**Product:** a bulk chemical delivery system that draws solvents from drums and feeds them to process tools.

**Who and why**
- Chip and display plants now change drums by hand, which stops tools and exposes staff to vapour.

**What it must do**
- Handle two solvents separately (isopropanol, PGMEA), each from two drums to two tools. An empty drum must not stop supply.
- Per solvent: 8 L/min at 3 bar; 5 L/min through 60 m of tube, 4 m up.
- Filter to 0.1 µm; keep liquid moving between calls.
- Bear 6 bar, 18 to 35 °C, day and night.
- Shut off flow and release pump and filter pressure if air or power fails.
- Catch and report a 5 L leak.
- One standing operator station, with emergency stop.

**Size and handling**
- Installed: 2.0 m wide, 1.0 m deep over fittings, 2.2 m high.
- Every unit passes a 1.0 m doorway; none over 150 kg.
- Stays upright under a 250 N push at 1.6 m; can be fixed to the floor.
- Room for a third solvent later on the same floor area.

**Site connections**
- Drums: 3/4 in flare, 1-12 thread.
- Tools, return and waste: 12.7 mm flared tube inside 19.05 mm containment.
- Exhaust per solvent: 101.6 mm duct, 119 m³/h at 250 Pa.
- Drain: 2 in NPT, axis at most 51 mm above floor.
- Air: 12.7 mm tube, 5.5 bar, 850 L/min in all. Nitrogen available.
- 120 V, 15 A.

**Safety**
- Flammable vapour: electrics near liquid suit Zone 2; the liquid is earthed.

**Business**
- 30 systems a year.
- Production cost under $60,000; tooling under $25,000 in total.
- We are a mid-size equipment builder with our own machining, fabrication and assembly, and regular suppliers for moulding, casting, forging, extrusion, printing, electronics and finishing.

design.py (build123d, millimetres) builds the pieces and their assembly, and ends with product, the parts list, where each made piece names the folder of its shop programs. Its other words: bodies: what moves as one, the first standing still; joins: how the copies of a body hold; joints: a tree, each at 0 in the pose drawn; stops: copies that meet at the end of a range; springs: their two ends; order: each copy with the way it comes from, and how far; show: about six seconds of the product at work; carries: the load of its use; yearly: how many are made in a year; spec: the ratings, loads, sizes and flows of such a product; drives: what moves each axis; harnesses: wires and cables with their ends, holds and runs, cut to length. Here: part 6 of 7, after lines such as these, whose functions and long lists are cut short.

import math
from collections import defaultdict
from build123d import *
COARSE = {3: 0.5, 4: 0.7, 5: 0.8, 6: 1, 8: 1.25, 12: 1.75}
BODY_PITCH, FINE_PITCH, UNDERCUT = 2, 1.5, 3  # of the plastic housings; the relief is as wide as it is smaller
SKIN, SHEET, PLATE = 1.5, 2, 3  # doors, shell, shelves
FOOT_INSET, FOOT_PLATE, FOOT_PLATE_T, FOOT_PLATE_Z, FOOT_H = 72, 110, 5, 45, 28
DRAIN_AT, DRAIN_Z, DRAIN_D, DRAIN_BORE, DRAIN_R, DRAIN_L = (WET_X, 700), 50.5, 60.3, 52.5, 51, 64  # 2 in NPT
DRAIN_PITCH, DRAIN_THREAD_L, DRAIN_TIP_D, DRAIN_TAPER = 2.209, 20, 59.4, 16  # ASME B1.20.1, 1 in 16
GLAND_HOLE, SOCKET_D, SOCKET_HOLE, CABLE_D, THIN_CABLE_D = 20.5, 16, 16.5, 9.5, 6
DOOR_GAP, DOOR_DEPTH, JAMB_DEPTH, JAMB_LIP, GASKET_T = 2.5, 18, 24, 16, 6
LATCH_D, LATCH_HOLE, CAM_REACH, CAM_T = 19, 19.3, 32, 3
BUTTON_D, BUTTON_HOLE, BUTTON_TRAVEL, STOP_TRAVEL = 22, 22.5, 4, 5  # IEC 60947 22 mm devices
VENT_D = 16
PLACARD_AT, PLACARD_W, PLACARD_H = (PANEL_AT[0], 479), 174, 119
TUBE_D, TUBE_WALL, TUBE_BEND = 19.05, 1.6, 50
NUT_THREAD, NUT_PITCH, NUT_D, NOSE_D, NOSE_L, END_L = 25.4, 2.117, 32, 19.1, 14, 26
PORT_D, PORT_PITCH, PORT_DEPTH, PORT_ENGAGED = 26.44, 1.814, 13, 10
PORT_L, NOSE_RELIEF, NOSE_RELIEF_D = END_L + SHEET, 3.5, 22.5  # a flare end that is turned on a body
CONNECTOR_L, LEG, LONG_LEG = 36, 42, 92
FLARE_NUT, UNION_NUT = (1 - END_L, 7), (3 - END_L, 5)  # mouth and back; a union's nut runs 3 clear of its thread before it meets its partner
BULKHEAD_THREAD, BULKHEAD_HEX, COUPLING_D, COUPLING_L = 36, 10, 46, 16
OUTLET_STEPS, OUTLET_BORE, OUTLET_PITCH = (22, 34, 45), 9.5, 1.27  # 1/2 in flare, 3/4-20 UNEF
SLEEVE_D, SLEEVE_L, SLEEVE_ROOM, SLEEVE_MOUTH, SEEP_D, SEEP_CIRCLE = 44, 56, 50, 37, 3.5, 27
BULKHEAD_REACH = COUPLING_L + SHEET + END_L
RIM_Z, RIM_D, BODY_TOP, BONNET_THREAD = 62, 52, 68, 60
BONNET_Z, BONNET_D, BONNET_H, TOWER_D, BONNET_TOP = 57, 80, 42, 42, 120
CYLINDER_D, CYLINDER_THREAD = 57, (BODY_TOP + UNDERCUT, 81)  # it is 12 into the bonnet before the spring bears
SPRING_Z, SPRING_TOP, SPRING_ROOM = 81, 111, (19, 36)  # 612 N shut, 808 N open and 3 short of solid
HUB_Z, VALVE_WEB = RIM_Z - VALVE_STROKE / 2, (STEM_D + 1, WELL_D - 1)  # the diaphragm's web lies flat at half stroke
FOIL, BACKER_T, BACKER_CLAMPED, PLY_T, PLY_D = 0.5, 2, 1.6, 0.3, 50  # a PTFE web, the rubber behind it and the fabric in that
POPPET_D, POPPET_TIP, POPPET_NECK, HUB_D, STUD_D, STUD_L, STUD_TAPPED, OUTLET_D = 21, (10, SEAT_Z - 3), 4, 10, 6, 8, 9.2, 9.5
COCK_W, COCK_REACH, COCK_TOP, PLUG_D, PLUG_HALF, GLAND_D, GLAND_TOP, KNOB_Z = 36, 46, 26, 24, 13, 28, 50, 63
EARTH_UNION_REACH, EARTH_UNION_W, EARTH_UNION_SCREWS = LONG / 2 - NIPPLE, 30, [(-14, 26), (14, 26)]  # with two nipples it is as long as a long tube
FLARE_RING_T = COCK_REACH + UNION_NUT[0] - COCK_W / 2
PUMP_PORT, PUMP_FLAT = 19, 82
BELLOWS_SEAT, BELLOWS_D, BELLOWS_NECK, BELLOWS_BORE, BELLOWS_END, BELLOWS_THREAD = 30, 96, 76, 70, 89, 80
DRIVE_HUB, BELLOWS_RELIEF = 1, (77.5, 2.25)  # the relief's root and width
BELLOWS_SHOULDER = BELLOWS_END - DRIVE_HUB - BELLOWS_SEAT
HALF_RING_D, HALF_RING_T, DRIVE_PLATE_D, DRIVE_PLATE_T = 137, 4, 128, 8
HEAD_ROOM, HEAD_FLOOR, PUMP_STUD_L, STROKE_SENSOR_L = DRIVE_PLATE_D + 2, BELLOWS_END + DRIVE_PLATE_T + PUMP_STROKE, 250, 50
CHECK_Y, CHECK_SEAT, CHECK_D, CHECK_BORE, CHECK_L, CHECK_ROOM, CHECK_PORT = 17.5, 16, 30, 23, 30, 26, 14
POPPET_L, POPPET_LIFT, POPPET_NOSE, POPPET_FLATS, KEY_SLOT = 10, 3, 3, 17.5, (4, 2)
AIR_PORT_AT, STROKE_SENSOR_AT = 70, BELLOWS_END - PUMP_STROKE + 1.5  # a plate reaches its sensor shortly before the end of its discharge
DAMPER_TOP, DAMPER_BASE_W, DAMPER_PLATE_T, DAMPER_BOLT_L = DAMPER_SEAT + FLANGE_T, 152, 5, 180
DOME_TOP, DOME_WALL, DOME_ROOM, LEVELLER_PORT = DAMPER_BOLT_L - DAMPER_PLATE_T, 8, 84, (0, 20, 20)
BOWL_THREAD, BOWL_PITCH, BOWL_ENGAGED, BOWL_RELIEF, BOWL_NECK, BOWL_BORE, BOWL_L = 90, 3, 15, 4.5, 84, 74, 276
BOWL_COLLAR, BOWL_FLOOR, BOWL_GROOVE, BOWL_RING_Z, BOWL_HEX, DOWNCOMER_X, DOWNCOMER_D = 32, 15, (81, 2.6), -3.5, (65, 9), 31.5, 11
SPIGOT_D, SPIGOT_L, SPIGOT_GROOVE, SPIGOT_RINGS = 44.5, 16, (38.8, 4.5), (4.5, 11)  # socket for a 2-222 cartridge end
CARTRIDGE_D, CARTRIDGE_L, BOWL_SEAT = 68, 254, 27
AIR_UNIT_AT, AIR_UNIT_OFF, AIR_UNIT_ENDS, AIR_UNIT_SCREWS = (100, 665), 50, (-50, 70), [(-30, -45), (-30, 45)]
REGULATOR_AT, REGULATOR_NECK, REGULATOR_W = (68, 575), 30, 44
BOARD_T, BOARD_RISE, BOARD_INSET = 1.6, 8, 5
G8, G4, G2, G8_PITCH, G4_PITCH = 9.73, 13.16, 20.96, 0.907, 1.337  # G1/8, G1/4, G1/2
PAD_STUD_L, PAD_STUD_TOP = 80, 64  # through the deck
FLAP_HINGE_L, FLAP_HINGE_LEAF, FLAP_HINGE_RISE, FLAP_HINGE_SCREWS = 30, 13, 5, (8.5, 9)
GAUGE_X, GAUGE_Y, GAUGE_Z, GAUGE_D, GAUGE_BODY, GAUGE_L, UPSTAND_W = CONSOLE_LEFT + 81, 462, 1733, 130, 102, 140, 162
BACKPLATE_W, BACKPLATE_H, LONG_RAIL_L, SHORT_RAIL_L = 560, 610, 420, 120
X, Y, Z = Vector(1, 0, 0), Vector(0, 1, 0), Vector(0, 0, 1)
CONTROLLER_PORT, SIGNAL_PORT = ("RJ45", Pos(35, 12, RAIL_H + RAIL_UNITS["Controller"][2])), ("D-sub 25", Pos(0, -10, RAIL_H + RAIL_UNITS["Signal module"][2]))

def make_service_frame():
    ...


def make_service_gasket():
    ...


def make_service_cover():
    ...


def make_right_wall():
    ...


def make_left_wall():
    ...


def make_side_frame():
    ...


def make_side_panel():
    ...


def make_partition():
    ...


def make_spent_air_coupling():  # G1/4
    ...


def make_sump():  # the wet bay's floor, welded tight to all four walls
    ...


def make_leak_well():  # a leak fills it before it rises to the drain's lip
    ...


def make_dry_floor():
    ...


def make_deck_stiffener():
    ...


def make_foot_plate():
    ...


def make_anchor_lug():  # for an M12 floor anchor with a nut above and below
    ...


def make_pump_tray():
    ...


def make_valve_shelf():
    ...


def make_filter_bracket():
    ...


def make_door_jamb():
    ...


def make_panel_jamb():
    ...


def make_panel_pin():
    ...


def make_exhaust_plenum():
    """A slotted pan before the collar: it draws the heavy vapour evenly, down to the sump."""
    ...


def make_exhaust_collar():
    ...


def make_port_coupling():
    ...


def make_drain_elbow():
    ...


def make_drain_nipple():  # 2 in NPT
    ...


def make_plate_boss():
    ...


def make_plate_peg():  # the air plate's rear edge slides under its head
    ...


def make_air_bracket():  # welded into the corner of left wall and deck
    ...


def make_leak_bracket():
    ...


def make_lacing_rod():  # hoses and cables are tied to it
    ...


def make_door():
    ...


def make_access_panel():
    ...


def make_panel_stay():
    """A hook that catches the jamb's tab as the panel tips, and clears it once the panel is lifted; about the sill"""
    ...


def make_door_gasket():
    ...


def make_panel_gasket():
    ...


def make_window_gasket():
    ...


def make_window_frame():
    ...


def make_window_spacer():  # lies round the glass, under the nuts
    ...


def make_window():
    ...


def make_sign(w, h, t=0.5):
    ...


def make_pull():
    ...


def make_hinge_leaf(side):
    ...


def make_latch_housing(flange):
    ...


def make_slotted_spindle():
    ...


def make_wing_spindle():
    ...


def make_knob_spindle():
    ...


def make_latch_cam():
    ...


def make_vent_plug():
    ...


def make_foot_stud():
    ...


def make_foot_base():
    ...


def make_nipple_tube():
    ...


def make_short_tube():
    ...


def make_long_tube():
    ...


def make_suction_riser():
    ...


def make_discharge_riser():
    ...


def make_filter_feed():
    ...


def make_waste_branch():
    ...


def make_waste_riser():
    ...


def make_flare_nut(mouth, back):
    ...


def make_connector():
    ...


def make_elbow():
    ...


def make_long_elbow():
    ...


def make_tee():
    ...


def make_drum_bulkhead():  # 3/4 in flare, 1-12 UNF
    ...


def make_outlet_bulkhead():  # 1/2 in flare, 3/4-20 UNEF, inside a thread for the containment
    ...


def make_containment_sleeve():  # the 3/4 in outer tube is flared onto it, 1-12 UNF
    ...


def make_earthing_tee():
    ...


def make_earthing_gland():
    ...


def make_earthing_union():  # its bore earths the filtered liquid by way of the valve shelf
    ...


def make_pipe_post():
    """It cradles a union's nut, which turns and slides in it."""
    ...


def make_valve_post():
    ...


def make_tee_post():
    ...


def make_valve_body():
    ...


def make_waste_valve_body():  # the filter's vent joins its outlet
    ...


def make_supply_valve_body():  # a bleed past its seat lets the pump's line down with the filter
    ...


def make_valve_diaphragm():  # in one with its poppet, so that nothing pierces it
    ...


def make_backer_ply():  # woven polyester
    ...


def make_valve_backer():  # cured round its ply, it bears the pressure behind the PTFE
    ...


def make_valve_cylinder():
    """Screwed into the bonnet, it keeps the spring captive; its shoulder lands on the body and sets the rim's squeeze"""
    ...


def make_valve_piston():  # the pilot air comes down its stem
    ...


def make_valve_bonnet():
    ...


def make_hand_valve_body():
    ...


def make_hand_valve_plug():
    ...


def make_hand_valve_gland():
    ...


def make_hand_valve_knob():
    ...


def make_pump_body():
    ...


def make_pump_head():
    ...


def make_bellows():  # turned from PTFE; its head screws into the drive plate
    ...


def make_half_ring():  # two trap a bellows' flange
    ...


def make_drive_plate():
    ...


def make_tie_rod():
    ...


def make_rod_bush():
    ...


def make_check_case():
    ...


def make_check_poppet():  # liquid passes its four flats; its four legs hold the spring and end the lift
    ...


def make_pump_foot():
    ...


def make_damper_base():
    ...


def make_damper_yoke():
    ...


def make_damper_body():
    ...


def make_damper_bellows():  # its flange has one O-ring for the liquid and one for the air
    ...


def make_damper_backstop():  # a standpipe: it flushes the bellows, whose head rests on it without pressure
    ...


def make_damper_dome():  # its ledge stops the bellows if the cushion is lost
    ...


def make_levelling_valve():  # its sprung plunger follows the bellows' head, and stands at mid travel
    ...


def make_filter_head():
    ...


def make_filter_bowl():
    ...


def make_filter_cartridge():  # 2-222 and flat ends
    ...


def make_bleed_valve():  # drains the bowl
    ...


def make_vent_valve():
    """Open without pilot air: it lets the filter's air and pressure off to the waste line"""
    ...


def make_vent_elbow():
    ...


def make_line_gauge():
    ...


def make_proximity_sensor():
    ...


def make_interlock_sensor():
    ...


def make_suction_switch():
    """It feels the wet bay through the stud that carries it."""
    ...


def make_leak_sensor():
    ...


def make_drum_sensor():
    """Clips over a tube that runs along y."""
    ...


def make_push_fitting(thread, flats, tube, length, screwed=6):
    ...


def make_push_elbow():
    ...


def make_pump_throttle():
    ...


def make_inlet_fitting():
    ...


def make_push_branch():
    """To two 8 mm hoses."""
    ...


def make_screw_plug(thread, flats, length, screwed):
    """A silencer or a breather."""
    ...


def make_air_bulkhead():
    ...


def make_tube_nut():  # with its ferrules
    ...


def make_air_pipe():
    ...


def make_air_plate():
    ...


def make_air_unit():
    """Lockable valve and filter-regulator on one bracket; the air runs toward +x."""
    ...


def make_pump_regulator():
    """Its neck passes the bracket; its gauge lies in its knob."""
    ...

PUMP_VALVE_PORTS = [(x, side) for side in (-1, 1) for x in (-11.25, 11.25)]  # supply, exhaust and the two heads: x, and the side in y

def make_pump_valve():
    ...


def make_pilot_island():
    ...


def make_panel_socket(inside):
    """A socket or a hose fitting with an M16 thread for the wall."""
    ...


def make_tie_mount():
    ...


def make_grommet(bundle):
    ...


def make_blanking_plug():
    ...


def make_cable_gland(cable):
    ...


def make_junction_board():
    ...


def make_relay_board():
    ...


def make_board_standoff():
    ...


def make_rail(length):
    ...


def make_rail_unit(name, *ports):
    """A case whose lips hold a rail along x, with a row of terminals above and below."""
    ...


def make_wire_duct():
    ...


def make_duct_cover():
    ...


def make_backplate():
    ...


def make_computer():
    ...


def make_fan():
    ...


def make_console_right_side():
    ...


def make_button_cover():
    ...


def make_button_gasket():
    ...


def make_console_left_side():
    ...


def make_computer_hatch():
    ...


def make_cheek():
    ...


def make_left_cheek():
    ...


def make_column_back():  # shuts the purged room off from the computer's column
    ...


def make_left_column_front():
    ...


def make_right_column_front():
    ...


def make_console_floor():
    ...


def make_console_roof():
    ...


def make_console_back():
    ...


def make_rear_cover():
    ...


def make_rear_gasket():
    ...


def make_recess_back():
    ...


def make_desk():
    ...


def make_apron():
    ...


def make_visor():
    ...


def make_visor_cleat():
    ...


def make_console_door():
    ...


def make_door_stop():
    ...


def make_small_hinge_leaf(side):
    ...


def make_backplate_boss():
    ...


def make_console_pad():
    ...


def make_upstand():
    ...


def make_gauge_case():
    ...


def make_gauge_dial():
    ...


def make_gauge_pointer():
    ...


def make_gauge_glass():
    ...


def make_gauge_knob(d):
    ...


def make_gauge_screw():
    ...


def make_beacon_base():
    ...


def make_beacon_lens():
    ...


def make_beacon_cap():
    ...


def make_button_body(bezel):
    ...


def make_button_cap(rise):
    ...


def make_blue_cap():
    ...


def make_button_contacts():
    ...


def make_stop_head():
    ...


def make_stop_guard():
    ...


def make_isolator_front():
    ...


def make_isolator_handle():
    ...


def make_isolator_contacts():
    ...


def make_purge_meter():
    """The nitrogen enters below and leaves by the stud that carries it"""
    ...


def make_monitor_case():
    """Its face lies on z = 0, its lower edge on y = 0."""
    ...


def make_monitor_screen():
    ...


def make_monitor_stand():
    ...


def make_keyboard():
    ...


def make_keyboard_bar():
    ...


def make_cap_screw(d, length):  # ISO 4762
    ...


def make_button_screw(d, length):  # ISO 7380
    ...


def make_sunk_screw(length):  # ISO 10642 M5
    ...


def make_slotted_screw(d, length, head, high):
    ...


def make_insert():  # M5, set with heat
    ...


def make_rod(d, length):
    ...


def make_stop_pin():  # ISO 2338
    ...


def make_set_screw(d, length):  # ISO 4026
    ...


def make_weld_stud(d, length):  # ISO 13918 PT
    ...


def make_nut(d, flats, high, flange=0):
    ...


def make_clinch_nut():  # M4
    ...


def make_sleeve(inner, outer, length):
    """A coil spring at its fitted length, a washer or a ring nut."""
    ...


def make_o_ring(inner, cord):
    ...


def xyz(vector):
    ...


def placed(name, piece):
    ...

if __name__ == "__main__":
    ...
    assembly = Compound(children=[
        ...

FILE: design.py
        *placed("Left wall", make_left_wall()),  # Left wall
        *placed("Right wall", make_right_wall()),  # Right wall
        *placed("Side frame", make_side_frame()),  # Side frame
        *placed("Side panel", make_side_panel()),  # Side panel
        *placed("Service frame", make_service_frame()),  # Service frame
        *placed("Service gasket", make_service_gasket()),  # Service gasket
        *placed("Service cover", make_service_cover()),  # Service cover
        *placed("Service screw", make_button_screw(4, 12)),  # Service screw
        *placed("Partition", make_partition()),  # Partition
        *placed("Sump", make_sump()),  # Sump
        *placed("Leak well", make_leak_well()),  # Leak well
        *placed("Spent air coupling", make_spent_air_coupling()),  # Spent air coupling
        *placed("Dry floor", make_dry_floor()),  # Dry floor
        *placed("Deck stiffener", make_deck_stiffener()),  # Deck stiffener
        *placed("Foot plate", make_foot_plate()),  # Foot plate
        *placed("Anchor lug", make_anchor_lug()),  # Anchor lug
        *placed("Pump tray", make_pump_tray()),  # Pump tray
        *placed("Valve shelf", make_valve_shelf()),  # Valve shelf
        *placed("Filter bracket", make_filter_bracket()),  # Filter bracket
        *placed("Door jamb", make_door_jamb()),  # Door jamb
        *placed("Panel jamb", make_panel_jamb()),  # Panel jamb
        *placed("Panel pin", make_panel_pin()),  # Panel pin
        *placed("Exhaust collar", make_exhaust_collar()),  # Exhaust collar
        *placed("Exhaust plenum", make_exhaust_plenum()),  # Exhaust plenum
        *placed("Plate boss", make_plate_boss()),  # Plate boss
        *placed("Plate peg", make_plate_peg()),  # Plate peg
        *placed("Air bracket", make_air_bracket()),  # Air bracket
        *placed("Leak bracket", make_leak_bracket()),  # Leak bracket
        *placed("Lacing rod", make_lacing_rod()),  # Lacing rod
        *placed("Door", make_door()),  # Door
        *placed("Access panel", make_access_panel()),  # Access panel
        *placed("Panel stay", make_panel_stay()),  # Panel stay
        *placed("Window frame", make_window_frame()),  # Window frame
        *placed("Port coupling", make_port_coupling()),  # Port coupling
        *placed("Drain nipple", make_drain_nipple()),  # Drain nipple
        *placed("Drain elbow", make_drain_elbow()),  # Drain elbow
        *placed("Weld nut", make_nut(12, 19, 10)),  # Weld nut
        *placed("Lock nut", make_nut(12, 18, 6)),  # Lock nut
        *placed("Foot stud", make_foot_stud()),  # Foot stud
        *placed("Foot base", make_foot_base()),  # Foot base
        *placed("Earth stud", make_weld_stud(6, 14)),  # Earth stud
        *placed("Tray stud", make_weld_stud(6, 14)),  # Tray stud
        *placed("Window stud", make_weld_stud(4, 16)),  # Window stud
        *placed("Window nut", make_nut(4, 7, 3.2)),  # Window nut
        *placed("Clinch nut", make_clinch_nut()),  # Clinch nut
        *placed("Sheet screw", make_button_screw(4, 8)),  # Sheet screw
        *placed("Door gasket", make_door_gasket()),  # Door gasket
        *placed("Panel gasket", make_panel_gasket()),  # Panel gasket
        *placed("Window gasket", make_window_gasket()),  # Window gasket
        *placed("Window spacer", make_window_spacer()),  # Window spacer
        *placed("Window", make_window()),  # Window
        *placed("Warning sign", make_sign(PLACARD_W, PLACARD_H)),  # Warning sign
        *placed("Name tag", make_sign(66, 16)),  # Name tag
        *placed("Panel tag", make_sign(32, 20)),  # Panel tag
        *placed("Button tag", make_sign(64, 16, 1.5)),  # Button tag
        *placed("Pull", make_pull()),  # Pull
        *placed("Hinge frame leaf", make_hinge_leaf(-1)),  # Hinge frame leaf
        *placed("Hinge door leaf", make_hinge_leaf(1)),  # Hinge door leaf
        *placed("Latch housing", make_latch_housing(26)),  # Latch housing
        *placed("Slotted spindle", make_slotted_spindle()),  # Slotted spindle
        *placed("Wing spindle", make_wing_spindle()),  # Wing spindle
        *placed("Latch nut", make_nut(LATCH_D, 22, 4)),  # Latch nut
        *placed("Latch cam", make_latch_cam()),  # Latch cam
        *placed("Cam screw", make_button_screw(5, 10)),  # Cam screw
        *placed("Vent plug", make_vent_plug()),  # Vent plug
        *placed("Vent nut", make_nut(VENT_D, 22, 5)),  # Vent nut
        *placed("Blue button body", make_button_body(30)),  # Blue button body
        *placed("Blue button cap", make_blue_cap()),  # Blue button cap
        *placed("Blue button contacts", make_button_contacts()),  # Blue button contacts
        *placed("Ring nut", make_sleeve(BUTTON_D, 29, 6)),  # Ring nut
        *placed("Nipple tube", make_nipple_tube()),  # Nipple tube
        *placed("Union nut", make_flare_nut(*UNION_NUT)),  # Union nut
        *placed("Short tube", make_short_tube()),  # Short tube
        *placed("Long tube", make_long_tube()),  # Long tube
        *placed("Suction riser", make_suction_riser()),  # Suction riser
        *placed("Discharge riser", make_discharge_riser()),  # Discharge riser
        *placed("Filter feed", make_filter_feed()),  # Filter feed
        *placed("Waste branch", make_waste_branch()),  # Waste branch
        *placed("Waste riser", make_waste_riser()),  # Waste riser
        *placed("Flare nut", make_flare_nut(*FLARE_NUT)),  # Flare nut
        *placed("Flare ring", make_sleeve(NUT_THREAD + 0.2, NUT_D + 1, FLARE_RING_T)),  # Flare ring
        *placed("Connector", make_connector()),  # Connector
        *placed("Port ring", make_o_ring(27, 2)),  # Port ring
        *placed("Elbow", make_elbow()),  # Elbow
        *placed("Long elbow", make_long_elbow()),  # Long elbow
        *placed("Tee", make_tee()),  # Tee
        *placed("Drum bulkhead", make_drum_bulkhead()),  # Drum bulkhead
        *placed("Outlet bulkhead", make_outlet_bulkhead()),  # Outlet bulkhead
        *placed("Containment sleeve", make_containment_sleeve()),  # Containment sleeve
        *placed("Sleeve ring", make_o_ring(33, 2.5)),  # Sleeve ring
        *placed("Earthing tee", make_earthing_tee()),  # Earthing tee
        *placed("Earthing union", make_earthing_union()),  # Earthing union
        *placed("Earthing gland", make_earthing_gland()),  # Earthing gland
        *placed("Pipe post", make_pipe_post()),  # Pipe post
        *placed("Valve post", make_valve_post()),  # Valve post
        *placed("Tee post", make_tee_post()),  # Tee post
        *placed("Valve body", make_valve_body()),  # Valve body
        *placed("Supply valve body", make_supply_valve_body()),  # Supply valve body
        *placed("Waste valve body", make_waste_valve_body()),  # Waste valve body
        *placed("Valve diaphragm", make_valve_diaphragm()),  # Valve diaphragm
        *placed("Valve backer", make_valve_backer()),  # Valve backer
        *placed("Backer ply", make_backer_ply()),  # Backer ply
        *placed("Valve cylinder", make_valve_cylinder()),  # Valve cylinder
        *placed("Valve piston", make_valve_piston()),  # Valve piston
        *placed("Valve bonnet", make_valve_bonnet()),  # Valve bonnet
        *placed("Valve spring", make_sleeve(20, 28, SPRING_TOP - SPRING_Z)),  # Valve spring
        *placed("Piston ring", make_o_ring(47.5, 3)),  # Piston ring
        *placed("Stem ring", make_o_ring(10.5, 2)),  # Stem ring
        *placed("Pilot fitting", make_push_fitting(5, 9, 4, 11, 4)),  # Pilot fitting
        *placed("Breather", make_screw_plug(5, 9, 11, 4)),  # Breather
        *placed("Base screw", make_cap_screw(5, 14)),  # Base screw
        *placed("Plate screw", make_cap_screw(5, 10)),  # Plate screw
        *placed("Hand valve body", make_hand_valve_body()),  # Hand valve body
        *placed("Hand valve plug", make_hand_valve_plug()),  # Hand valve plug
        *placed("Hand valve gland", make_hand_valve_gland()),  # Hand valve gland
        *placed("Hand valve knob", make_hand_valve_knob()),  # Hand valve knob
        *placed("Plug ring", make_o_ring(10, 3)),  # Plug ring
        *placed("Stop pin", make_stop_pin()),  # Stop pin
        *placed("Knob screw", make_set_screw(4, 8)),  # Knob screw
        *placed("Gland screw", make_set_screw(4, 5)),  # Gland screw
        *placed("Pump body", make_pump_body()),  # Pump body
        *placed("Pump head", make_pump_head()),  # Pump head
        *placed("Bellows", make_bellows()),  # Bellows
        *placed("Half ring", make_half_ring()),  # Half ring
        *placed("Drive plate", make_drive_plate()),  # Drive plate
        *placed("Tie rod", make_tie_rod()),  # Tie rod
        *placed("Rod bush", make_rod_bush()),  # Rod bush
        *placed("Check case", make_check_case()),  # Check case
        *placed("Check poppet", make_check_poppet()),  # Check poppet
        *placed("Pump foot", make_pump_foot()),  # Pump foot
        *placed("Check spring", make_sleeve(15, 17, CHECK_ROOM - POPPET_L)),  # Check spring
        *placed("Rod ring", make_o_ring(5.5, 1.5)),  # Rod ring
        *placed("Bush ring", make_o_ring(11.5, 1.5)),  # Bush ring
        *placed("Head ring", make_o_ring(141, 2)),  # Head ring
        *placed("Flange ring", make_o_ring(93, 2)),  # Flange ring
        *placed("Drive screw", make_sunk_screw(16)),  # Drive screw
        *placed("Pump stud", make_rod(6, PUMP_STUD_L)),  # Pump stud
        *placed("Flange nut", make_nut(6, 10, 6, 14)),  # Flange nut
        *placed("Damper body", make_damper_body()),  # Damper body
        *placed("Damper bellows", make_damper_bellows()),  # Damper bellows
        *placed("Damper backstop", make_damper_backstop()),  # Damper backstop
        *placed("Damper dome", make_damper_dome()),  # Damper dome
        *placed("Damper base", make_damper_base()),  # Damper base
        *placed("Damper yoke", make_damper_yoke()),  # Damper yoke
        *placed("Damper bolt", make_cap_screw(8, DAMPER_BOLT_L)),  # Damper bolt
        *placed("Levelling valve", make_levelling_valve()),  # Levelling valve
        *placed("Filter head", make_filter_head()),  # Filter head
        *placed("Filter bowl", make_filter_bowl()),  # Filter bowl
        *placed("Filter cartridge", make_filter_cartridge()),  # Filter cartridge
        *placed("Bowl ring", make_o_ring(81, 2)),  # Bowl ring
        *placed("Cartridge ring", make_o_ring(SPIGOT_GROOVE[0], 3.5)),  # Cartridge ring
        *placed("Bleed valve", make_bleed_valve()),  # Bleed valve
        *placed("Vent valve", make_vent_valve()),  # Vent valve
        *placed("Vent elbow", make_vent_elbow()),  # Vent elbow
        *placed("Line gauge", make_line_gauge()),  # Line gauge
        *placed("Proximity sensor", make_proximity_sensor()),  # Proximity sensor
        *placed("Sensor nut", make_nut(8, 13, 4)),  # Sensor nut
        *placed("Interlock sensor", make_interlock_sensor()),  # Interlock sensor
        *placed("Interlock nut", make_nut(12, 18, 6)),  # Interlock nut
        *placed("Suction switch", make_suction_switch()),  # Suction switch
        *placed("Leak sensor", make_leak_sensor()),  # Leak sensor
        *placed("Drum sensor", make_drum_sensor()),  # Drum sensor
        *placed("Pump air grommet", make_grommet(14)),  # Pump air grommet
        *placed("Pilot grommet", make_grommet(14.7)),  # Pilot grommet
        *placed("Sensor grommet", make_grommet(10)),  # Sensor grommet
        *placed("Interlock grommet", make_grommet(4.5)),  # Interlock grommet
        *placed("Air plate", make_air_plate()),  # Air plate
        *placed("Air pipe", make_air_pipe()),  # Air pipe
        *placed("Air unit", make_air_unit()),  # Air unit
        *placed("Pump regulator", make_pump_regulator()),  # Pump regulator
        *placed("Regulator nut", make_nut(REGULATOR_NECK, 36, 6)),  # Regulator nut
        *placed("Pump throttle", make_pump_throttle()),  # Pump throttle
        *placed("Pump valve", make_pump_valve()),  # Pump valve
        *placed("Pilot island", make_pilot_island()),  # Pilot island
        *placed("Air fitting", make_push_fitting(G4, 15, 8, 20, 8)),  # Air fitting
        *placed("Air elbow", make_push_elbow()),  # Air elbow
        *placed("Inlet fitting", make_inlet_fitting()),  # Inlet fitting
        *placed("Air branch", make_push_branch()),  # Air branch
        *placed("Silencer", make_screw_plug(G4, 17, 30, 8)),  # Silencer
        *placed("Air bulkhead", make_air_bulkhead()),  # Air bulkhead
        *placed("Tube nut", make_tube_nut()),  # Tube nut
        *placed("Cable gland", make_cable_gland(CABLE_D)),  # Cable gland
        *placed("Small gland", make_cable_gland(THIN_CABLE_D)),  # Small gland
        *placed("Gland nut", make_nut(20, 26, 5)),  # Gland nut
        *placed("Blanking plug", make_blanking_plug()),  # Blanking plug
        *placed("Coupling socket", make_panel_socket(10)),  # Coupling socket
        *placed("Suction tap", make_panel_socket(THIN_CABLE_D)),  # Suction tap
        *placed("Socket nut", make_nut(SOCKET_D, 19, 4)),  # Socket nut
        *placed("Tie mount", make_tie_mount()),  # Tie mount
        *placed("Junction board", make_junction_board()),  # Junction board
        *placed("Board standoff", make_board_standoff()),  # Board standoff
        *placed("Valve screw", make_cap_screw(4, 30)),  # Valve screw
        *placed("Board screw", make_cap_screw(3, 6)),  # Board screw
        *placed("Rail screw", make_button_screw(4, 6)),  # Rail screw
        *placed("Terminal row", make_rail_unit("Terminal row")),  # Terminal row
        *placed("End stop", make_rail_unit("End stop")),  # End stop
        *placed("Console floor", make_console_floor()),  # Console floor
        *placed("Console roof", make_console_roof()),  # Console roof
        *placed("Console back", make_console_back()),  # Console back
        *placed("Console left side", make_console_left_side()),  # Console left side
        *placed("Console right side", make_console_right_side()),  # Console right side
        *placed("Cheek", make_cheek()),  # Cheek
        *placed("Left cheek", make_left_cheek()),  # Left cheek
        *placed("Tie saddle", make_tie_mount()),  # Tie saddle
        *placed("Left column front", make_left_column_front()),  # Left column front
        *placed("Right column front", make_right_column_front()),  # Right column front
        *placed("Recess back", make_recess_back()),  # Recess back
        *placed("Column back", make_column_back()),  # Column back
        *placed("Desk", make_desk()),  # Desk
        *placed("Apron", make_apron()),  # Apron
        *placed("Visor cleat", make_visor_cleat()),  # Visor cleat
        *placed("Door stop", make_door_stop()),  # Door stop
        *placed("Backplate boss", make_backplate_boss()),  # Backplate boss
        *placed("Upstand", make_upstand()),  # Upstand
        *placed("Console door", make_console_door()),  # Console door
        *placed("Computer hatch", make_computer_hatch()),  # Computer hatch
        *placed("Rear cover", make_rear_cover()),  # Rear cover
        *placed("Rear gasket", make_rear_gasket()),  # Rear gasket
        *placed("Button cover", make_button_cover()),  # Button cover
        *placed("Button gasket", make_button_gasket()),  # Button gasket
        *placed("Cover screw", make_button_screw(5, 16)),  # Cover screw
        *placed("Cover insert", make_insert()),  # Cover insert
        *placed("Hatch screw", make_slotted_screw(5, 12, 9.5, 3)),  # Hatch screw
        *placed("Visor", make_visor()),  # Visor
        *placed("Visor screw", make_slotted_screw(6, 16, 15, 5)),  # Visor screw
        *placed("Console pad", make_console_pad()),  # Console pad
        *placed("Pad stud", make_rod(12, PAD_STUD_L)),  # Pad stud
        *placed("Deck nut", make_nut(12, 18, 12, 26)),  # Deck nut
        *placed("Small frame leaf", make_small_hinge_leaf(-1)),  # Small frame leaf
        *placed("Small door leaf", make_small_hinge_leaf(1)),  # Small door leaf
        *placed("Hinge screw", make_cap_screw(3, 16)),  # Hinge screw
        *placed("Knob housing", make_latch_housing(24)),  # Knob housing
        *placed("Knob spindle", make_knob_spindle()),  # Knob spindle
        *placed("Black button body", make_button_body(38)),  # Black button body
        *placed("Black button cap", make_button_cap(11)),  # Black button cap
        *placed("Black button contacts", make_button_contacts()),  # Black button contacts
        *placed("Lit button body", make_button_body(38)),  # Lit button body
        *placed("Lit button cap", make_button_cap(11)),  # Lit button cap
        *placed("Lit button contacts", make_button_contacts()),  # Lit button contacts
        *placed("Stop guard", make_stop_guard()),  # Stop guard
        *placed("Stop button body", make_button_body(32)),  # Stop button body
        *placed("Stop button cap", make_stop_head()),  # Stop button cap
        *placed("Stop button contacts", make_button_contacts()),  # Stop button contacts
        *placed("Isolator front", make_isolator_front()),  # Isolator front
        *placed("Isolator handle", make_isolator_handle()),  # Isolator handle

        *placed("Isolator contacts", make_isolator_contacts()),  # Isolator contacts
        *placed("Purge meter", make_purge_meter()),  # Purge meter
        *placed("Tower base", make_beacon_base()),  # Tower base
        *placed("Blue lens", make_beacon_lens()),  # Blue lens
        *placed("Green lens", make_beacon_lens()),  # Green lens
        *placed("Amber lens", make_beacon_lens()),  # Amber lens
        *placed("Red lens", make_beacon_lens()),  # Red lens
        *placed("Tower cap", make_beacon_cap()),  # Tower cap
        *placed("Gauge case", make_gauge_case()),  # Gauge case
        *placed("Gauge dial", make_gauge_dial()),  # Gauge dial
        *placed("Gauge pointer", make_gauge_pointer()),  # Gauge pointer
        *placed("Gauge glass", make_gauge_glass()),  # Gauge glass
        *placed("Gauge knob", make_gauge_knob(13)),  # Gauge knob
        *placed("Gauge lamp", make_gauge_knob(22)),  # Gauge lamp
        *placed("Gauge screw", make_gauge_screw()),  # Gauge screw
        *placed("Gauge ring", make_sleeve(GAUGE_BODY, 120, 10)),  # Gauge ring
        *placed("Monitor stand", make_monitor_stand()),  # Monitor stand
        *placed("Monitor case", make_monitor_case()),  # Monitor case
        *placed("Monitor screen", make_monitor_screen()),  # Monitor screen
        *placed("Keyboard", make_keyboard()),  # Keyboard
        *placed("Keyboard bar", make_keyboard_bar()),  # Keyboard bar
        *placed("Computer", make_computer()),  # Computer
        *placed("Fan", make_fan()),  # Fan
        *placed("Fan screw", make_cap_screw(4, 35)),  # Fan screw
        *placed("Backplate", make_backplate()),  # Backplate
        *placed("Relay board", make_relay_board()),  # Relay board
        *placed("Long rail", make_rail(LONG_RAIL_L)),  # Long rail
        *placed("Short rail", make_rail(SHORT_RAIL_L)),  # Short rail
        *placed("Wire duct", make_wire_duct()),  # Wire duct
        *placed("Duct cover", make_duct_cover()),  # Duct cover
        *placed("Main breaker", make_rail_unit("Main breaker")),  # Main breaker
        *placed("Branch breaker", make_rail_unit("Branch breaker")),  # Branch breaker
        *placed("Contactor", make_rail_unit("Contactor")),  # Contactor
        *placed("Power supply", make_rail_unit("Power supply")),  # Power supply
        *placed("Circuit protector", make_rail_unit("Circuit protector")),  # Circuit protector
        *placed("Safety relay", make_rail_unit("Safety relay")),  # Safety relay
        *placed("Controller", make_rail_unit("Controller", CONTROLLER_PORT)),  # Controller
        *placed("Signal module", make_rail_unit("Signal module", SIGNAL_PORT)),  # Signal module
    ])


def made(material, finish, **more):
    return {"material": material, "finish": finish, **more}


def bought(name, material, finish, **more):
    return {"bought": name, **made(material, finish, **more)}


def standard(name):
    return bought(name, "stainless steel 304", BRIGHT)


def male(d, pitch, start, end):
    """A thread between two points, or two heights on the z axis."""
    start, end = (xyz((0, 0, p) if isinstance(p, (int, float)) else p) for p in (start, end))
    return {"male": True, "d": d, "pitch": pitch, "from": start, "to": end}


def female(d, pitch, start, end):
    return {**male(d, pitch, start, end), "male": False}


def flare_thread(way, reach):
    return male(NUT_THREAD, NUT_PITCH, way * (reach - NOSE_L), way * (reach - END_L))


def valve_threads(d, pitch, ports):
    return [female(d, pitch, (x, side * 17.5, 11), (x, side * 7.5, 11)) for x, side in ports]


def leaf_threads(side):
    across, apart = FLAP_HINGE_SCREWS
    return [female(3, 0.5, (side * across, y, 0), (side * across, y, 4.5)) for y in (-apart, apart)]


STEEL, BRIGHT, WHITE, CONSOLE_WHITE, PFA = "#8b897f stainless steel", "stainless steel", "white plastic", "#dde2ee plastic", "#c3cfdc plastic"
BLACK, GREY = "black plastic", "light grey plastic"
FOOT = "levelling foot M12 x 50, base 50, 450 kg, stainless"
HINGE, SMALL_HINGE = "butt hinge 58 x 50 x 1.5, stainless", "block hinge 30 x 26, screwed from behind"
LATCH, KNOB_LATCH = "quarter-turn latch M19, stainless, with friction ring", "quarter-turn knob latch M19, with friction ring"
BLUE_BUTTON = "industrial push button 22 mm, momentary, 30 mm head, 1 NO, lit 24 V"
BLACK_BUTTON = "industrial push button 22 mm, momentary, wide bezel, 1 NO + 1 NC"
LIT_BUTTON = "industrial push button 22 mm, momentary, wide bezel, 1 NO, lit 24 V"
STOP_BUTTON = "emergency stop button 22 mm, 42 mm head, twist release, 2 NC"
ISOLATOR = "rotary main switch 22 mm, 2-pole, 120 V 20 A, lockable"
BEACON = "light tower 70 mm, 4 segments with sounder, LED 24 V 6 W"
GAUGE = "differential pressure switch with 5 in dial, 0 to 60 Pa, 24 V"
MONITOR, KEYBOARD = "touch monitor 19 in with stand, 120 V 35 W", "USB keyboard"
CARTRIDGE = "filter cartridge 10 in, 2-222 and flat ends, PTFE membrane 0.05 um"
UNION = "close-coupled flare union 3/4 in with two short captive nuts, PFA"
CONNECTOR = "male connector 3/4 in flare x G3/4, PFA, with FFKM O-ring 27 x 2"
LATCH_THREAD, CAM_THREAD = male(LATCH_D, 1, 0, 0.1 - JAMB_DEPTH), female(5, 0.8, 0.2 - JAMB_DEPTH - CAM_T, 12 - JAMB_DEPTH - CAM_T)
BUTTON_THREAD = male(BUTTON_D, 1.5, 0, -15)
BULKHEAD_THREADS = [male(BULKHEAD_THREAD, BODY_PITCH, -UNDERCUT, -COUPLING_L), flare_thread(-Z, BULKHEAD_REACH)]

PIECES = {
    "Front shell": made("stainless steel 304", STEEL),
    "Deck": made("stainless steel 304", STEEL),
    "Console deck": made("stainless steel 304", STEEL),
    "Back wall": made("stainless steel 304", STEEL),
    "Left wall": made("stainless steel 304", STEEL),
    "Right wall": made("stainless steel 304", STEEL),
    "Side frame": made("stainless steel 304", STEEL),
    "Side panel": made("stainless steel 304", STEEL),
    "Service frame": made("stainless steel 304", STEEL),
    "Service gasket": made("rubber EPDM", "black rubber"),
    "Service cover": made("stainless steel 304", STEEL),
    "Service screw": standard("ISO7380 M4x12"),
    "Partition": made("stainless steel 304", STEEL),
    "Sump": made("stainless steel 304", STEEL),
    "Leak well": made("stainless steel 304", STEEL),
    "Spent air coupling": made("stainless steel 304", STEEL),
    "Dry floor": made("stainless steel 304", STEEL),
    "Deck stiffener": made("stainless steel 304", STEEL),
    "Foot plate": made("stainless steel 304", STEEL),
    "Anchor lug": made("stainless steel 304", STEEL),
    "Pump tray": made("stainless steel 304", STEEL),
    "Valve shelf": made("stainless steel 304", STEEL),
    "Filter bracket": made("stainless steel 304", STEEL),
    "Door jamb": made("stainless steel 304", STEEL),
    "Panel jamb": made("stainless steel 304", STEEL),
    "Panel pin": made("stainless steel 304", STEEL),
    "Exhaust collar": made("stainless steel 304", STEEL),
    "Exhaust plenum": made("stainless steel 304", STEEL),
    "Plate boss": made("stainless steel 304", STEEL),
    "Plate peg": made("stainless steel 304", STEEL),
    "Air bracket": made("stainless steel 304", STEEL),
    "Leak bracket": made("stainless steel 304", STEEL),
    "Lacing rod": made("stainless steel 304", STEEL),
    "Door": made("stainless steel 304", STEEL),
    "Access panel": made("stainless steel 304", STEEL),
    "Panel stay": made("stainless steel 304", STEEL),
    "Window frame": made("stainless steel 304", STEEL),
    "Port coupling": made("stainless steel 304", STEEL, threads=[female(BULKHEAD_THREAD, BODY_PITCH, COUPLING_L, 0)]),
    "Drain nipple": made("stainless steel 304", STEEL, threads=[male(DRAIN_D, DRAIN_PITCH, DRAIN_L - DRAIN_THREAD_L, DRAIN_L)]),
    "Drain elbow": bought("butt-weld elbow 2 in, schedule 40, short radius", "stainless steel 304", STEEL),
    "Weld nut": bought("weld nut M12, DIN 929", "stainless steel 304", BRIGHT, threads=[female(12, 1.75, 0, 10)]),
    "Lock nut": standard("ISO4035 M12"),
    "Foot stud": bought(FOOT, "stainless steel 304", BRIGHT, grams=72, threads=[male(12, 1.75, FOOT_H, FOOT_H + 50)]),
    "Foot base": bought(FOOT, "PA6", BLACK, grams=12),
    "Earth stud": bought("weld stud M6 x 14, ISO 13918 PT, stainless", "stainless steel 304", BRIGHT, threads=[male(6, 1, 0.8, 14)]),
    "Tray stud": bought("weld stud M6 x 14, ISO 13918 PT, stainless", "stainless steel 304", BRIGHT, threads=[male(6, 1, 0.8, 14)]),
    "Window stud": bought("weld stud M4 x 16, ISO 13918 PT, stainless", "stainless steel 304", BRIGHT, threads=[male(4, 0.7, 0.8, 16)]),
    "Window nut": standard("ISO4032 M4"),
    "Clinch nut": bought("CLINCH M4", "stainless steel 17-4PH", BRIGHT),  # age-hardened, for stainless sheet
    "Sheet screw": standard("ISO7380 M4x8"),
    "Door gasket": made("foam", "black rubber"),
    "Panel gasket": made("foam", "black rubber"),
    "Window gasket": made("rubber EPDM", "black rubber"),
    "Window spacer": made("PP", WHITE),
    "Window": bought("toughened safety glass 450 x 332 x 6, edges ground", "soda-lime glass", "clear"),
    "Warning sign": bought("self-adhesive sign 174 x 119", "PET", WHITE),
    "Name tag": bought("self-adhesive tag 66 x 16", "PET", WHITE),
    "Panel tag": bought("self-adhesive tag 32 x 20", "PET", WHITE),
    "Button tag": bought("engraver's legend plate 64 x 16 x 1.5, PP", "PP", CONSOLE_WHITE),
    "Pull": bought("snap-in recessed pull 138 x 76", "stainless steel 304", BRIGHT, grams=130),
    "Hinge frame leaf": bought(HINGE, "stainless steel 304", BRIGHT),
    "Hinge door leaf": bought(HINGE, "stainless steel 304", BRIGHT),
    "Latch housing": bought(LATCH, "stainless steel 316", BRIGHT, threads=[LATCH_THREAD]),
    "Slotted spindle": bought(LATCH, "stainless steel 316", BRIGHT, threads=[CAM_THREAD]),
    "Wing spindle": bought(LATCH, "stainless steel 316", BRIGHT, threads=[CAM_THREAD]),
    "Latch nut": bought("latch nut M19 x 1", "stainless steel 316", BRIGHT, threads=[female(LATCH_D, 1, 0, 4)]),
    "Latch cam": bought("latch cam 32, square hole 8", "stainless steel 316", BRIGHT),
    "Cam screw": standard("ISO7380 M5x10"),
    "Vent plug": bought("vent plug M16 x 1.5", "PA6", BLACK, threads=[male(VENT_D, 1.5, 0, -18)]),
    "Vent nut": bought("lock nut M16 x 1.5", "PA6", BLACK, threads=[female(VENT_D, 1.5, 0, 5)]),
    "Blue button body": bought(BLUE_BUTTON, "PA6", "chrome", grams=14, threads=[BUTTON_THREAD]),
    "Blue button cap": bought(BLUE_BUTTON, "PA6", "#1f4fa8 plastic", grams=8),
    "Blue button contacts": bought(BLUE_BUTTON, "PA6", GREY, grams=28),
    "Ring nut": bought("ring nut M22 x 1.5", "PA6", GREY, threads=[female(BUTTON_D, 1.5, 0, 6)]),
    "Nipple tube": bought(UNION, "PFA", PFA),
    "Union nut": bought(UNION, "PFA", PFA, threads=[female(NUT_THREAD, NUT_PITCH, UNION_NUT[0], 1 - NOSE_L)]),
    "Short tube": made("PFA", PFA, set=True),
    "Long tube": made("PFA", PFA, set=True),
    "Suction riser": made("PFA", PFA, set=True),
    "Discharge riser": made("PFA", PFA, set=True),
    "Filter feed": made("PFA", PFA, set=True),
    "Waste branch": made("PFA", PFA, set=True),
    "Waste riser": made("PFA", PFA, set=True),
    "Flare nut": bought("flare nut 3/4 in, PFA", "PFA", PFA, threads=[female(NUT_THREAD, NUT_PITCH, FLARE_NUT[0], 1 - NOSE_L)]),
    "Flare ring": bought("tightening gauge ring for a 3/4 in flare nut", "ETFE", "#2f9fb4 plastic"),
    "Connector": bought(CONNECTOR, "PFA", PFA, threads=[flare_thread(Z, 0), male(PORT_D, PORT_PITCH, -CONNECTOR_L, -CONNECTOR_L - PORT_ENGAGED)]),
    "Port ring": bought(CONNECTOR, "rubber FFKM", "black rubber"),
    "Elbow": bought("union elbow 3/4 in flare, PFA", "PFA", PFA, threads=[flare_thread(Z, LEG), flare_thread(X, LEG)]),
    "Long elbow": bought("extended union elbow 3/4 in flare, PFA", "PFA", PFA, threads=[flare_thread(Z, LEG), flare_thread(X, LONG_LEG)]),
    "Tee": bought("union tee 3/4 in flare, PFA", "PFA", PFA, threads=[flare_thread(way, LEG) for way in (Z, -Z, X)]),
    "Drum bulkhead": made("PTFE", WHITE, threads=[*BULKHEAD_THREADS, flare_thread(Z, BULKHEAD_HEX + PORT_L)]),
    "Outlet bulkhead": made("PTFE", WHITE, threads=[*BULKHEAD_THREADS, male(BULKHEAD_THREAD, BODY_PITCH, BULKHEAD_HEX + UNDERCUT, OUTLET_STEPS[0]), male(TUBE_D, OUTLET_PITCH, *OUTLET_STEPS[:2])]),
    "Containment sleeve": made("PP", WHITE, threads=[female(BULKHEAD_THREAD, BODY_PITCH, UNDERCUT, COUPLING_L), flare_thread(Z, SLEEVE_L + PORT_L)]),
    "Sleeve ring": bought("ORING 33x2.5", "rubber EPDM", "black rubber"),
    "Earthing tee": made("stainless steel 316L", "#2e2c30 steel"),
    "Earthing union": made("stainless steel 316L", "#2e2c30 steel", threads=[flare_thread(X, EARTH_UNION_REACH), flare_thread(-X, EARTH_UNION_REACH)]),
    "Earthing gland": bought("earthing electrode G1/8 with angled gland", "stainless steel 316", BRIGHT, threads=[male(G8, G8_PITCH, 0, -6)]),
    "Pipe post": made("PP", WHITE),
    "Valve post": made("PVDF", WHITE),
    "Tee post": made("PVDF", WHITE),
    "Valve body": made("PTFE", PFA, threads=[male(BONNET_THREAD, BODY_PITCH, BONNET_Z - 4, BODY_TOP)]),
    "Supply valve body": made("PTFE", PFA, threads=[male(BONNET_THREAD, BODY_PITCH, BONNET_Z - 4, BODY_TOP)]),
    "Waste valve body": made("PTFE", PFA, threads=[male(BONNET_THREAD, BODY_PITCH, BONNET_Z - 4, BODY_TOP)]),
    "Valve diaphragm": made("PTFE", WHITE, flexible=True),
    "Backer ply": made("fabric", "white fabric"),
    "Valve backer": made("rubber EPDM", "black rubber"),
    "Valve cylinder": made("acetal (POM)", WHITE, threads=[male(BONNET_THREAD, BODY_PITCH, *CYLINDER_THREAD)]),
    "Valve piston": made("PVDF", WHITE, threads=[male(STUD_D, COARSE[STUD_D], HUB_Z + FOIL - STUD_L, HUB_Z - 1)]),
    "Valve bonnet": made("PP", WHITE, threads=[female(BONNET_THREAD, BODY_PITCH, BONNET_Z, CYLINDER_THREAD[1])]),
    "Valve spring": bought("compression spring 28 x 4, chrome-silicon, shot-peened, coated, ends ground, free length 42.5, 49 N/mm", "spring steel", "dark grey paint", grams=43),
    "Piston ring": bought("ORING 47.5x3", "rubber FKM", "black rubber"),
    "Stem ring": bought("ORING 10.5x2", "rubber FKM", "black rubber"),
    "Pilot fitting": bought("push-in fitting M5, 4 mm tube, PP", "PP", WHITE, threads=[male(5, 0.8, 0, -4)]),
    "Breather": bought("breather M5, PP", "PP", WHITE, threads=[male(5, 0.8, 0, -4)]),
    "Base screw": standard("ISO4762 M5x14"),
    "Plate screw": standard("ISO4762 M5x10"),
    "Hand valve body": made("PTFE", WHITE, threads=[flare_thread(X, COCK_REACH), flare_thread(-X, COCK_REACH), female(GLAND_D, FINE_PITCH, PLUG_HALF + 3, COCK_TOP)]),
    "Hand valve plug": made("PCTFE", PFA),
    "Hand valve gland": made("PTFE", WHITE, threads=[male(GLAND_D, FINE_PITCH, PLUG_HALF + 4, COCK_TOP + 3)]),
    "Hand valve knob": made("PFA", PFA),
    "Plug ring": bought("ORING 10x3", "rubber FFKM", "black rubber"),
    "Stop pin": standard("ISO2338 3x16"),
    "Knob screw": standard("ISO4026 M4x8"),
    "Gland screw": standard("ISO4026 M4x5"),
    "Pump body": made("PTFE", WHITE, threads=[female(CHECK_D, FINE_PITCH, (0, y, side * (CHECK_SEAT + 3)), (0, y, side * BELLOWS_SEAT)) for y in (-CHECK_Y, CHECK_Y) for side in (-1, 1)]),
    "Pump head": made("acetal (POM)", WHITE, threads=[female(8, 1, (HEAD_ROOM / 2, 0, STROKE_SENSOR_AT), (PUMP_FLAT, 0, STROKE_SENSOR_AT))]),
    "Bellows": made("PTFE", WHITE, threads=[male(BELLOWS_THREAD, FINE_PITCH, BELLOWS_SHOULDER + BELLOWS_RELIEF[1], BELLOWS_SHOULDER + DRIVE_HUB + DRIVE_PLATE_T - 0.2)]),
    "Half ring": made("stainless steel 316", BRIGHT),
    "Drive plate": made("stainless steel 316", BRIGHT, threads=[female(BELLOWS_THREAD, FINE_PITCH, DRIVE_PLATE_T, -DRIVE_HUB)]),
    "Tie rod": made("stainless steel 316", BRIGHT),
    "Rod bush": made("PTFE", WHITE),
    "Check case": made("PTFE", WHITE, threads=[male(CHECK_D, FINE_PITCH, 4, BELLOWS_SEAT - CHECK_SEAT + 3)]),
    "Check poppet": made("PTFE", WHITE),
    "Pump foot": made("stainless steel 304", STEEL),
    "Check spring": bought("PFA-coated compression spring 17 x 0.8, free length 18.5, 0.2 N/mm", "stainless steel 316", WHITE, grams=1.5),
    "Rod ring": bought("ORING 5.5x1.5", "rubber FKM", "black rubber"),
    "Bush ring": bought("ORING 11.5x1.5", "rubber FKM", "black rubber"),
    "Head ring": bought("ORING 141x2", "rubber FKM", "black rubber"),
    "Flange ring": bought("ORING 93x2", "rubber FFKM", "black rubber"),
    "Drive screw": standard("ISO10642 M5x16"),
    "Pump stud": standard(f"ROD M6x{PUMP_STUD_L}"),
    "Flange nut": bought("flange nut M6, DIN 6923, stainless", "stainless steel 304", BRIGHT, threads=[female(6, 1, 0, 6)]),
    "Damper body": made("PTFE", WHITE),
    "Damper bellows": made("PTFE", WHITE),
    "Damper backstop": made("PP", WHITE, threads=[male(PORT_D, PORT_PITCH, -UNDERCUT, -PORT_ENGAGED)]),
    "Damper dome": made("PP", WHITE),
    "Damper base": made("stainless steel 304", STEEL),
    "Damper yoke": made("stainless steel 304", STEEL),
    "Damper bolt": standard(f"ISO4762 M8x{DAMPER_BOLT_L}"),
    "Levelling valve": bought("automatic air valve for a pulsation damper, 3/3, sprung plunger with 15 travel, G1/4 with seal, 4 mm tube", "PVDF", WHITE, grams=60, threads=[male(G4, G4_PITCH, 0, -DOME_WALL)]),
    "Filter head": made("PP", WHITE, threads=[female(BOWL_THREAD, BOWL_PITCH, 0, BOWL_ENGAGED)]),
    "Filter bowl": made("PP", PFA, threads=[male(BOWL_THREAD, BOWL_PITCH, BOWL_ENGAGED - BOWL_SEAT, -BOWL_COLLAR)]),
    "Filter cartridge": bought(CARTRIDGE, "PFA", WHITE, grams=450),
    "Bowl ring": bought("ORING 81x2", "rubber FFKM", "black rubber"),
    "Cartridge ring": bought(CARTRIDGE, "rubber FFKM", "black rubber"),
    "Bleed valve": bought("bleed screw G1/8 with hose barb, PFA", "PFA", PFA, threads=[male(G8, G8_PITCH, 0, -BOWL_FLOOR)]),
    "Vent valve": bought("air-operated diaphragm valve, normally open, non-return outlet, G1/8 with FFKM seal, 6 mm tube, PFA", "PFA", PFA, grams=90, threads=[male(G8, G8_PITCH, 0, -10)]),
    "Vent elbow": bought("male elbow G1/8 with FFKM seal, 6 mm tube, PFA", "PFA", PFA, threads=[male(G8, G8_PITCH, 0, -8)]),
    "Line gauge": bought("pressure gauge 50 mm, 0 to 10 bar, on a PFA diaphragm seal, G1/4 with FFKM seal", "PFA", WHITE, grams=180, threads=[male(G4, G4_PITCH, 0, -10)]),
    "Proximity sensor": bought("inductive sensor M8, 2.5 mm, face proof to 10 bar, PNP 24 V, Ex ec, plug M8", "stainless steel 304", BRIGHT, grams=15, threads=[male(8, 1, 0, 38)]),
    "Sensor nut": bought("sealing nut M8 x 1, stainless", "stainless steel 304", BRIGHT, threads=[female(8, 1, 0, 4)]),
    "Interlock sensor": bought("inductive safety sensor M12, 4 mm, two outputs 24 V, PL d, Ex ec, plug M12", "stainless steel 304", BRIGHT, grams=30, threads=[male(12, 1, 0, 45)]),
    "Interlock nut": standard("ISO4035 M12x1"),
    "Suction switch": bought("electronic differential pressure switch 0 to 25 Pa, PNP 24 V, Ex ec, stud M16 x 1.5", "PA6", GREY, grams=80, threads=[male(SOCKET_D, FINE_PITCH, 0, -12)]),
    "Leak sensor": bought("optical leak sensor M12, PFA, PNP 24 V, Ex ec", "PFA", PFA, grams=30, threads=[male(12, 1, -20, PLATE)]),
    "Drum sensor": bought("clip-on capacitive liquid sensor for 3/4 in tube, PNP 24 V, Ex ec", "PP", BLACK, grams=25),
    "Pump air grommet": bought("sealing grommet for a 28 hole, 2 x 8 mm", "rubber EPDM", "black rubber"),
    "Pilot grommet": bought("sealing grommet for a 28 hole, 9 x 4 mm", "rubber EPDM", "black rubber"),
    "Sensor grommet": bought("sealing grommet for a 28 hole, 5 x 3.5 mm", "rubber EPDM", "black rubber"),
    "Interlock grommet": bought("sealing grommet for a 28 hole, 1 x 4 mm", "rubber EPDM", "black rubber"),
    "Air plate": made("aluminium 5052-H32", "aluminium"),
    "Air pipe": made("stainless steel 316", BRIGHT),
    "Air unit": bought("lockable shut-off valve and filter-regulator G1/2, 3000 L/min", "aluminium A380", "light grey paint", grams=1100, threads=[female(G2, 1.814, (x, 0, AIR_UNIT_OFF), (x + dx, 0, AIR_UNIT_OFF)) for x, dx in zip(AIR_UNIT_ENDS, (14, -14))]),
    "Pump regulator": bought("panel regulator 0.5 to 5 bar, relieving, gauge in its locking knob, push-in ports", "aluminium A380", "light grey paint", grams=210, threads=[male(REGULATOR_NECK, FINE_PITCH, -PLATE, 10)]),
    "Regulator nut": bought("panel nut M30 x 1.5", "PA6", BLACK, threads=[female(REGULATOR_NECK, FINE_PITCH, 0, 6)]),
    "Pump throttle": bought("meter-in needle throttle G1/4 with lock nut, 8 mm tube", "brass C360", "nickel", threads=[male(G4, G4_PITCH, 0, -8)]),
    "Pump valve": bought("pneumatic solenoid valve 5/3, centre exhausted, one exhaust port, G1/4, two pilots 24 V DC 3 W, Ex ec", "aluminium A380", "aluminium", grams=220, threads=valve_threads(G4, G4_PITCH, PUMP_VALVE_PORTS)),
    "Pilot island": bought("solenoid valve manifold, 8 x 3/2, 24 V DC 1 W each, Ex ec, push-in ports", "aluminium A380", GREY, grams=520),
    "Air fitting": bought("push-in fitting G1/4, 8 mm tube", "brass C360", "nickel", threads=[male(G4, G4_PITCH, 0, -8)]),
    "Air elbow": bought("push-in elbow G1/4, 8 mm tube", "PP", "dark grey plastic", threads=[male(G4, G4_PITCH, 0, -8)]),
    "Inlet fitting": bought("compression elbow G1/2, positionable, 1/2 in tube", "stainless steel 316", BRIGHT, threads=[male(G2, 1.814, 0, -10)]),
    "Air branch": bought("push-in swivel branch elbow G1/2, two 8 mm tubes", "PBT-GF30", GREY, grams=45, threads=[male(G2, 1.814, 0, -10)]),
    "Silencer": bought("sintered silencer G1/4, polyethylene", "HDPE", WHITE, threads=[male(G4, G4_PITCH, 0, -8)]),
    "Air bulkhead": bought("bulkhead union 1/2 in compression, bored through", "stainless steel 316", BRIGHT, threads=[male(20, 1.5, 0, -28)]),
    "Tube nut": bought("compression nut with ferrules, 1/2 in tube", "stainless steel 316", BRIGHT, threads=[female(20, 1.5, 0, 12)]),
    "Cable gland": bought("cable gland M20 x 1.5, long thread, 7 to 12 mm", "PA6", GREY, threads=[male(20, 1.5, 0, -18)]),
    "Small gland": bought("cable gland M20 x 1.5, long thread, 5 to 9 mm", "PA6", GREY, threads=[male(20, 1.5, 0, -18)]),
    "Gland nut": bought("lock nut M20 x 1.5", "stainless steel 304", BRIGHT, threads=[female(20, 1.5, 0, 5)]),
    "Blanking plug": bought("hexagon blanking plug M20 x 1.5 with seal", "stainless steel 304", BRIGHT, threads=[male(20, 1.5, 0, -10)]),
    "Coupling socket": bought("panel socket M12 4-pole with cable, thread M16 x 1.5, 24 V 4 A", "brass C360", "nickel", threads=[male(SOCKET_D, FINE_PITCH, 0, -12)]),
    "Suction tap": bought("self-sealing bulkhead fitting M16 x 1.5, 6 mm tube", "stainless steel 316", BRIGHT, threads=[male(SOCKET_D, FINE_PITCH, 0, -12)]),
    "Socket nut": bought("lock nut M16 x 1.5, stainless", "stainless steel 304", BRIGHT, threads=[female(SOCKET_D, FINE_PITCH, 0, 4)]),
    "Tie mount": bought("self-adhesive cable tie mount 20 x 20", "PA6", WHITE),
    "Junction board": made("FR4", "green"),
    "Board standoff": bought("hexagon standoff M3 x 8, male and female", "brass C360", "nickel", threads=[male(3, 0.5, 0, -6), female(3, 0.5, BOARD_RISE, BOARD_RISE - 6)]),
    "Valve screw": standard("ISO4762 M4x30"),
    "Board screw": standard("ISO4762 M3x6"),
    "Rail screw": standard("ISO7380 M4x6"),
    "Terminal row": bought("16 rail terminals 2.5 mm2 24 A, with bridges and earth terminals", "PA6-GF30 V0", GREY, grams=130),
    "End stop": bought("rail end clamp", "PA6-GF30 V0", GREY, grams=12),
    "Console floor": made("PP", CONSOLE_WHITE),
    "Console roof": made("PP", CONSOLE_WHITE),
    "Console back": made("PP", CONSOLE_WHITE),
    "Console left side": made("PP", CONSOLE_WHITE),
    "Console right side": made("PP", CONSOLE_WHITE),
    "Cheek": made("PP", CONSOLE_WHITE),
    "Left cheek": made("PP", CONSOLE_WHITE),
    "Tie saddle": bought("weld-on cable tie saddle 20 x 20", "PP", WHITE),
    "Left column front": made("PP", CONSOLE_WHITE),
    "Right column front": made("PP", CONSOLE_WHITE),
    "Recess back": made("PP", CONSOLE_WHITE),
    "Column back": made("PP", CONSOLE_WHITE),
    "Desk": made("PP", CONSOLE_WHITE),
    "Apron": made("PP", CONSOLE_WHITE),
    "Visor cleat": made("PP", CONSOLE_WHITE),
    "Door stop": made("PP", CONSOLE_WHITE),
    "Backplate boss": made("PP", CONSOLE_WHITE),
    "Upstand": made("PP", CONSOLE_WHITE),
    "Console door": made("PP", CONSOLE_WHITE),
    "Computer hatch": made("PP", CONSOLE_WHITE),
    "Rear cover": made("PP", CONSOLE_WHITE),
    "Rear gasket": made("rubber EPDM", "black rubber"),
    "Button cover": made("PP", CONSOLE_WHITE),
    "Button gasket": made("rubber EPDM", "black rubber"),
    "Cover screw": standard("ISO7380 M5x16"),
    "Cover insert": bought("INSERT M5x8", "brass C360", "brass"),
    "Hatch screw": bought("slotted pan head screw M5 x 12, PVDF", "PVDF", CONSOLE_WHITE, threads=[male(5, 0.8, 0, -12)]),
    "Visor": made("acrylic", "#33344f plastic"),
    "Visor screw": bought("slotted pan head screw M6 x 16, PVDF", "PVDF", WHITE, threads=[male(6, 1, 0, -16)]),
    "Console pad": made("PP", CONSOLE_WHITE),
    "Pad stud": standard(f"ROD M12x{PAD_STUD_L}"),
    "Deck nut": bought("flange nut M12, DIN 6923, stainless", "stainless steel 304", BRIGHT, threads=[female(12, 1.75, 0, 12)]),
    "Small frame leaf": bought(SMALL_HINGE, "PA6-GF30", BLACK, threads=leaf_threads(-1)),
    "Small door leaf": bought(SMALL_HINGE, "PA6-GF30", BLACK, threads=leaf_threads(1)),
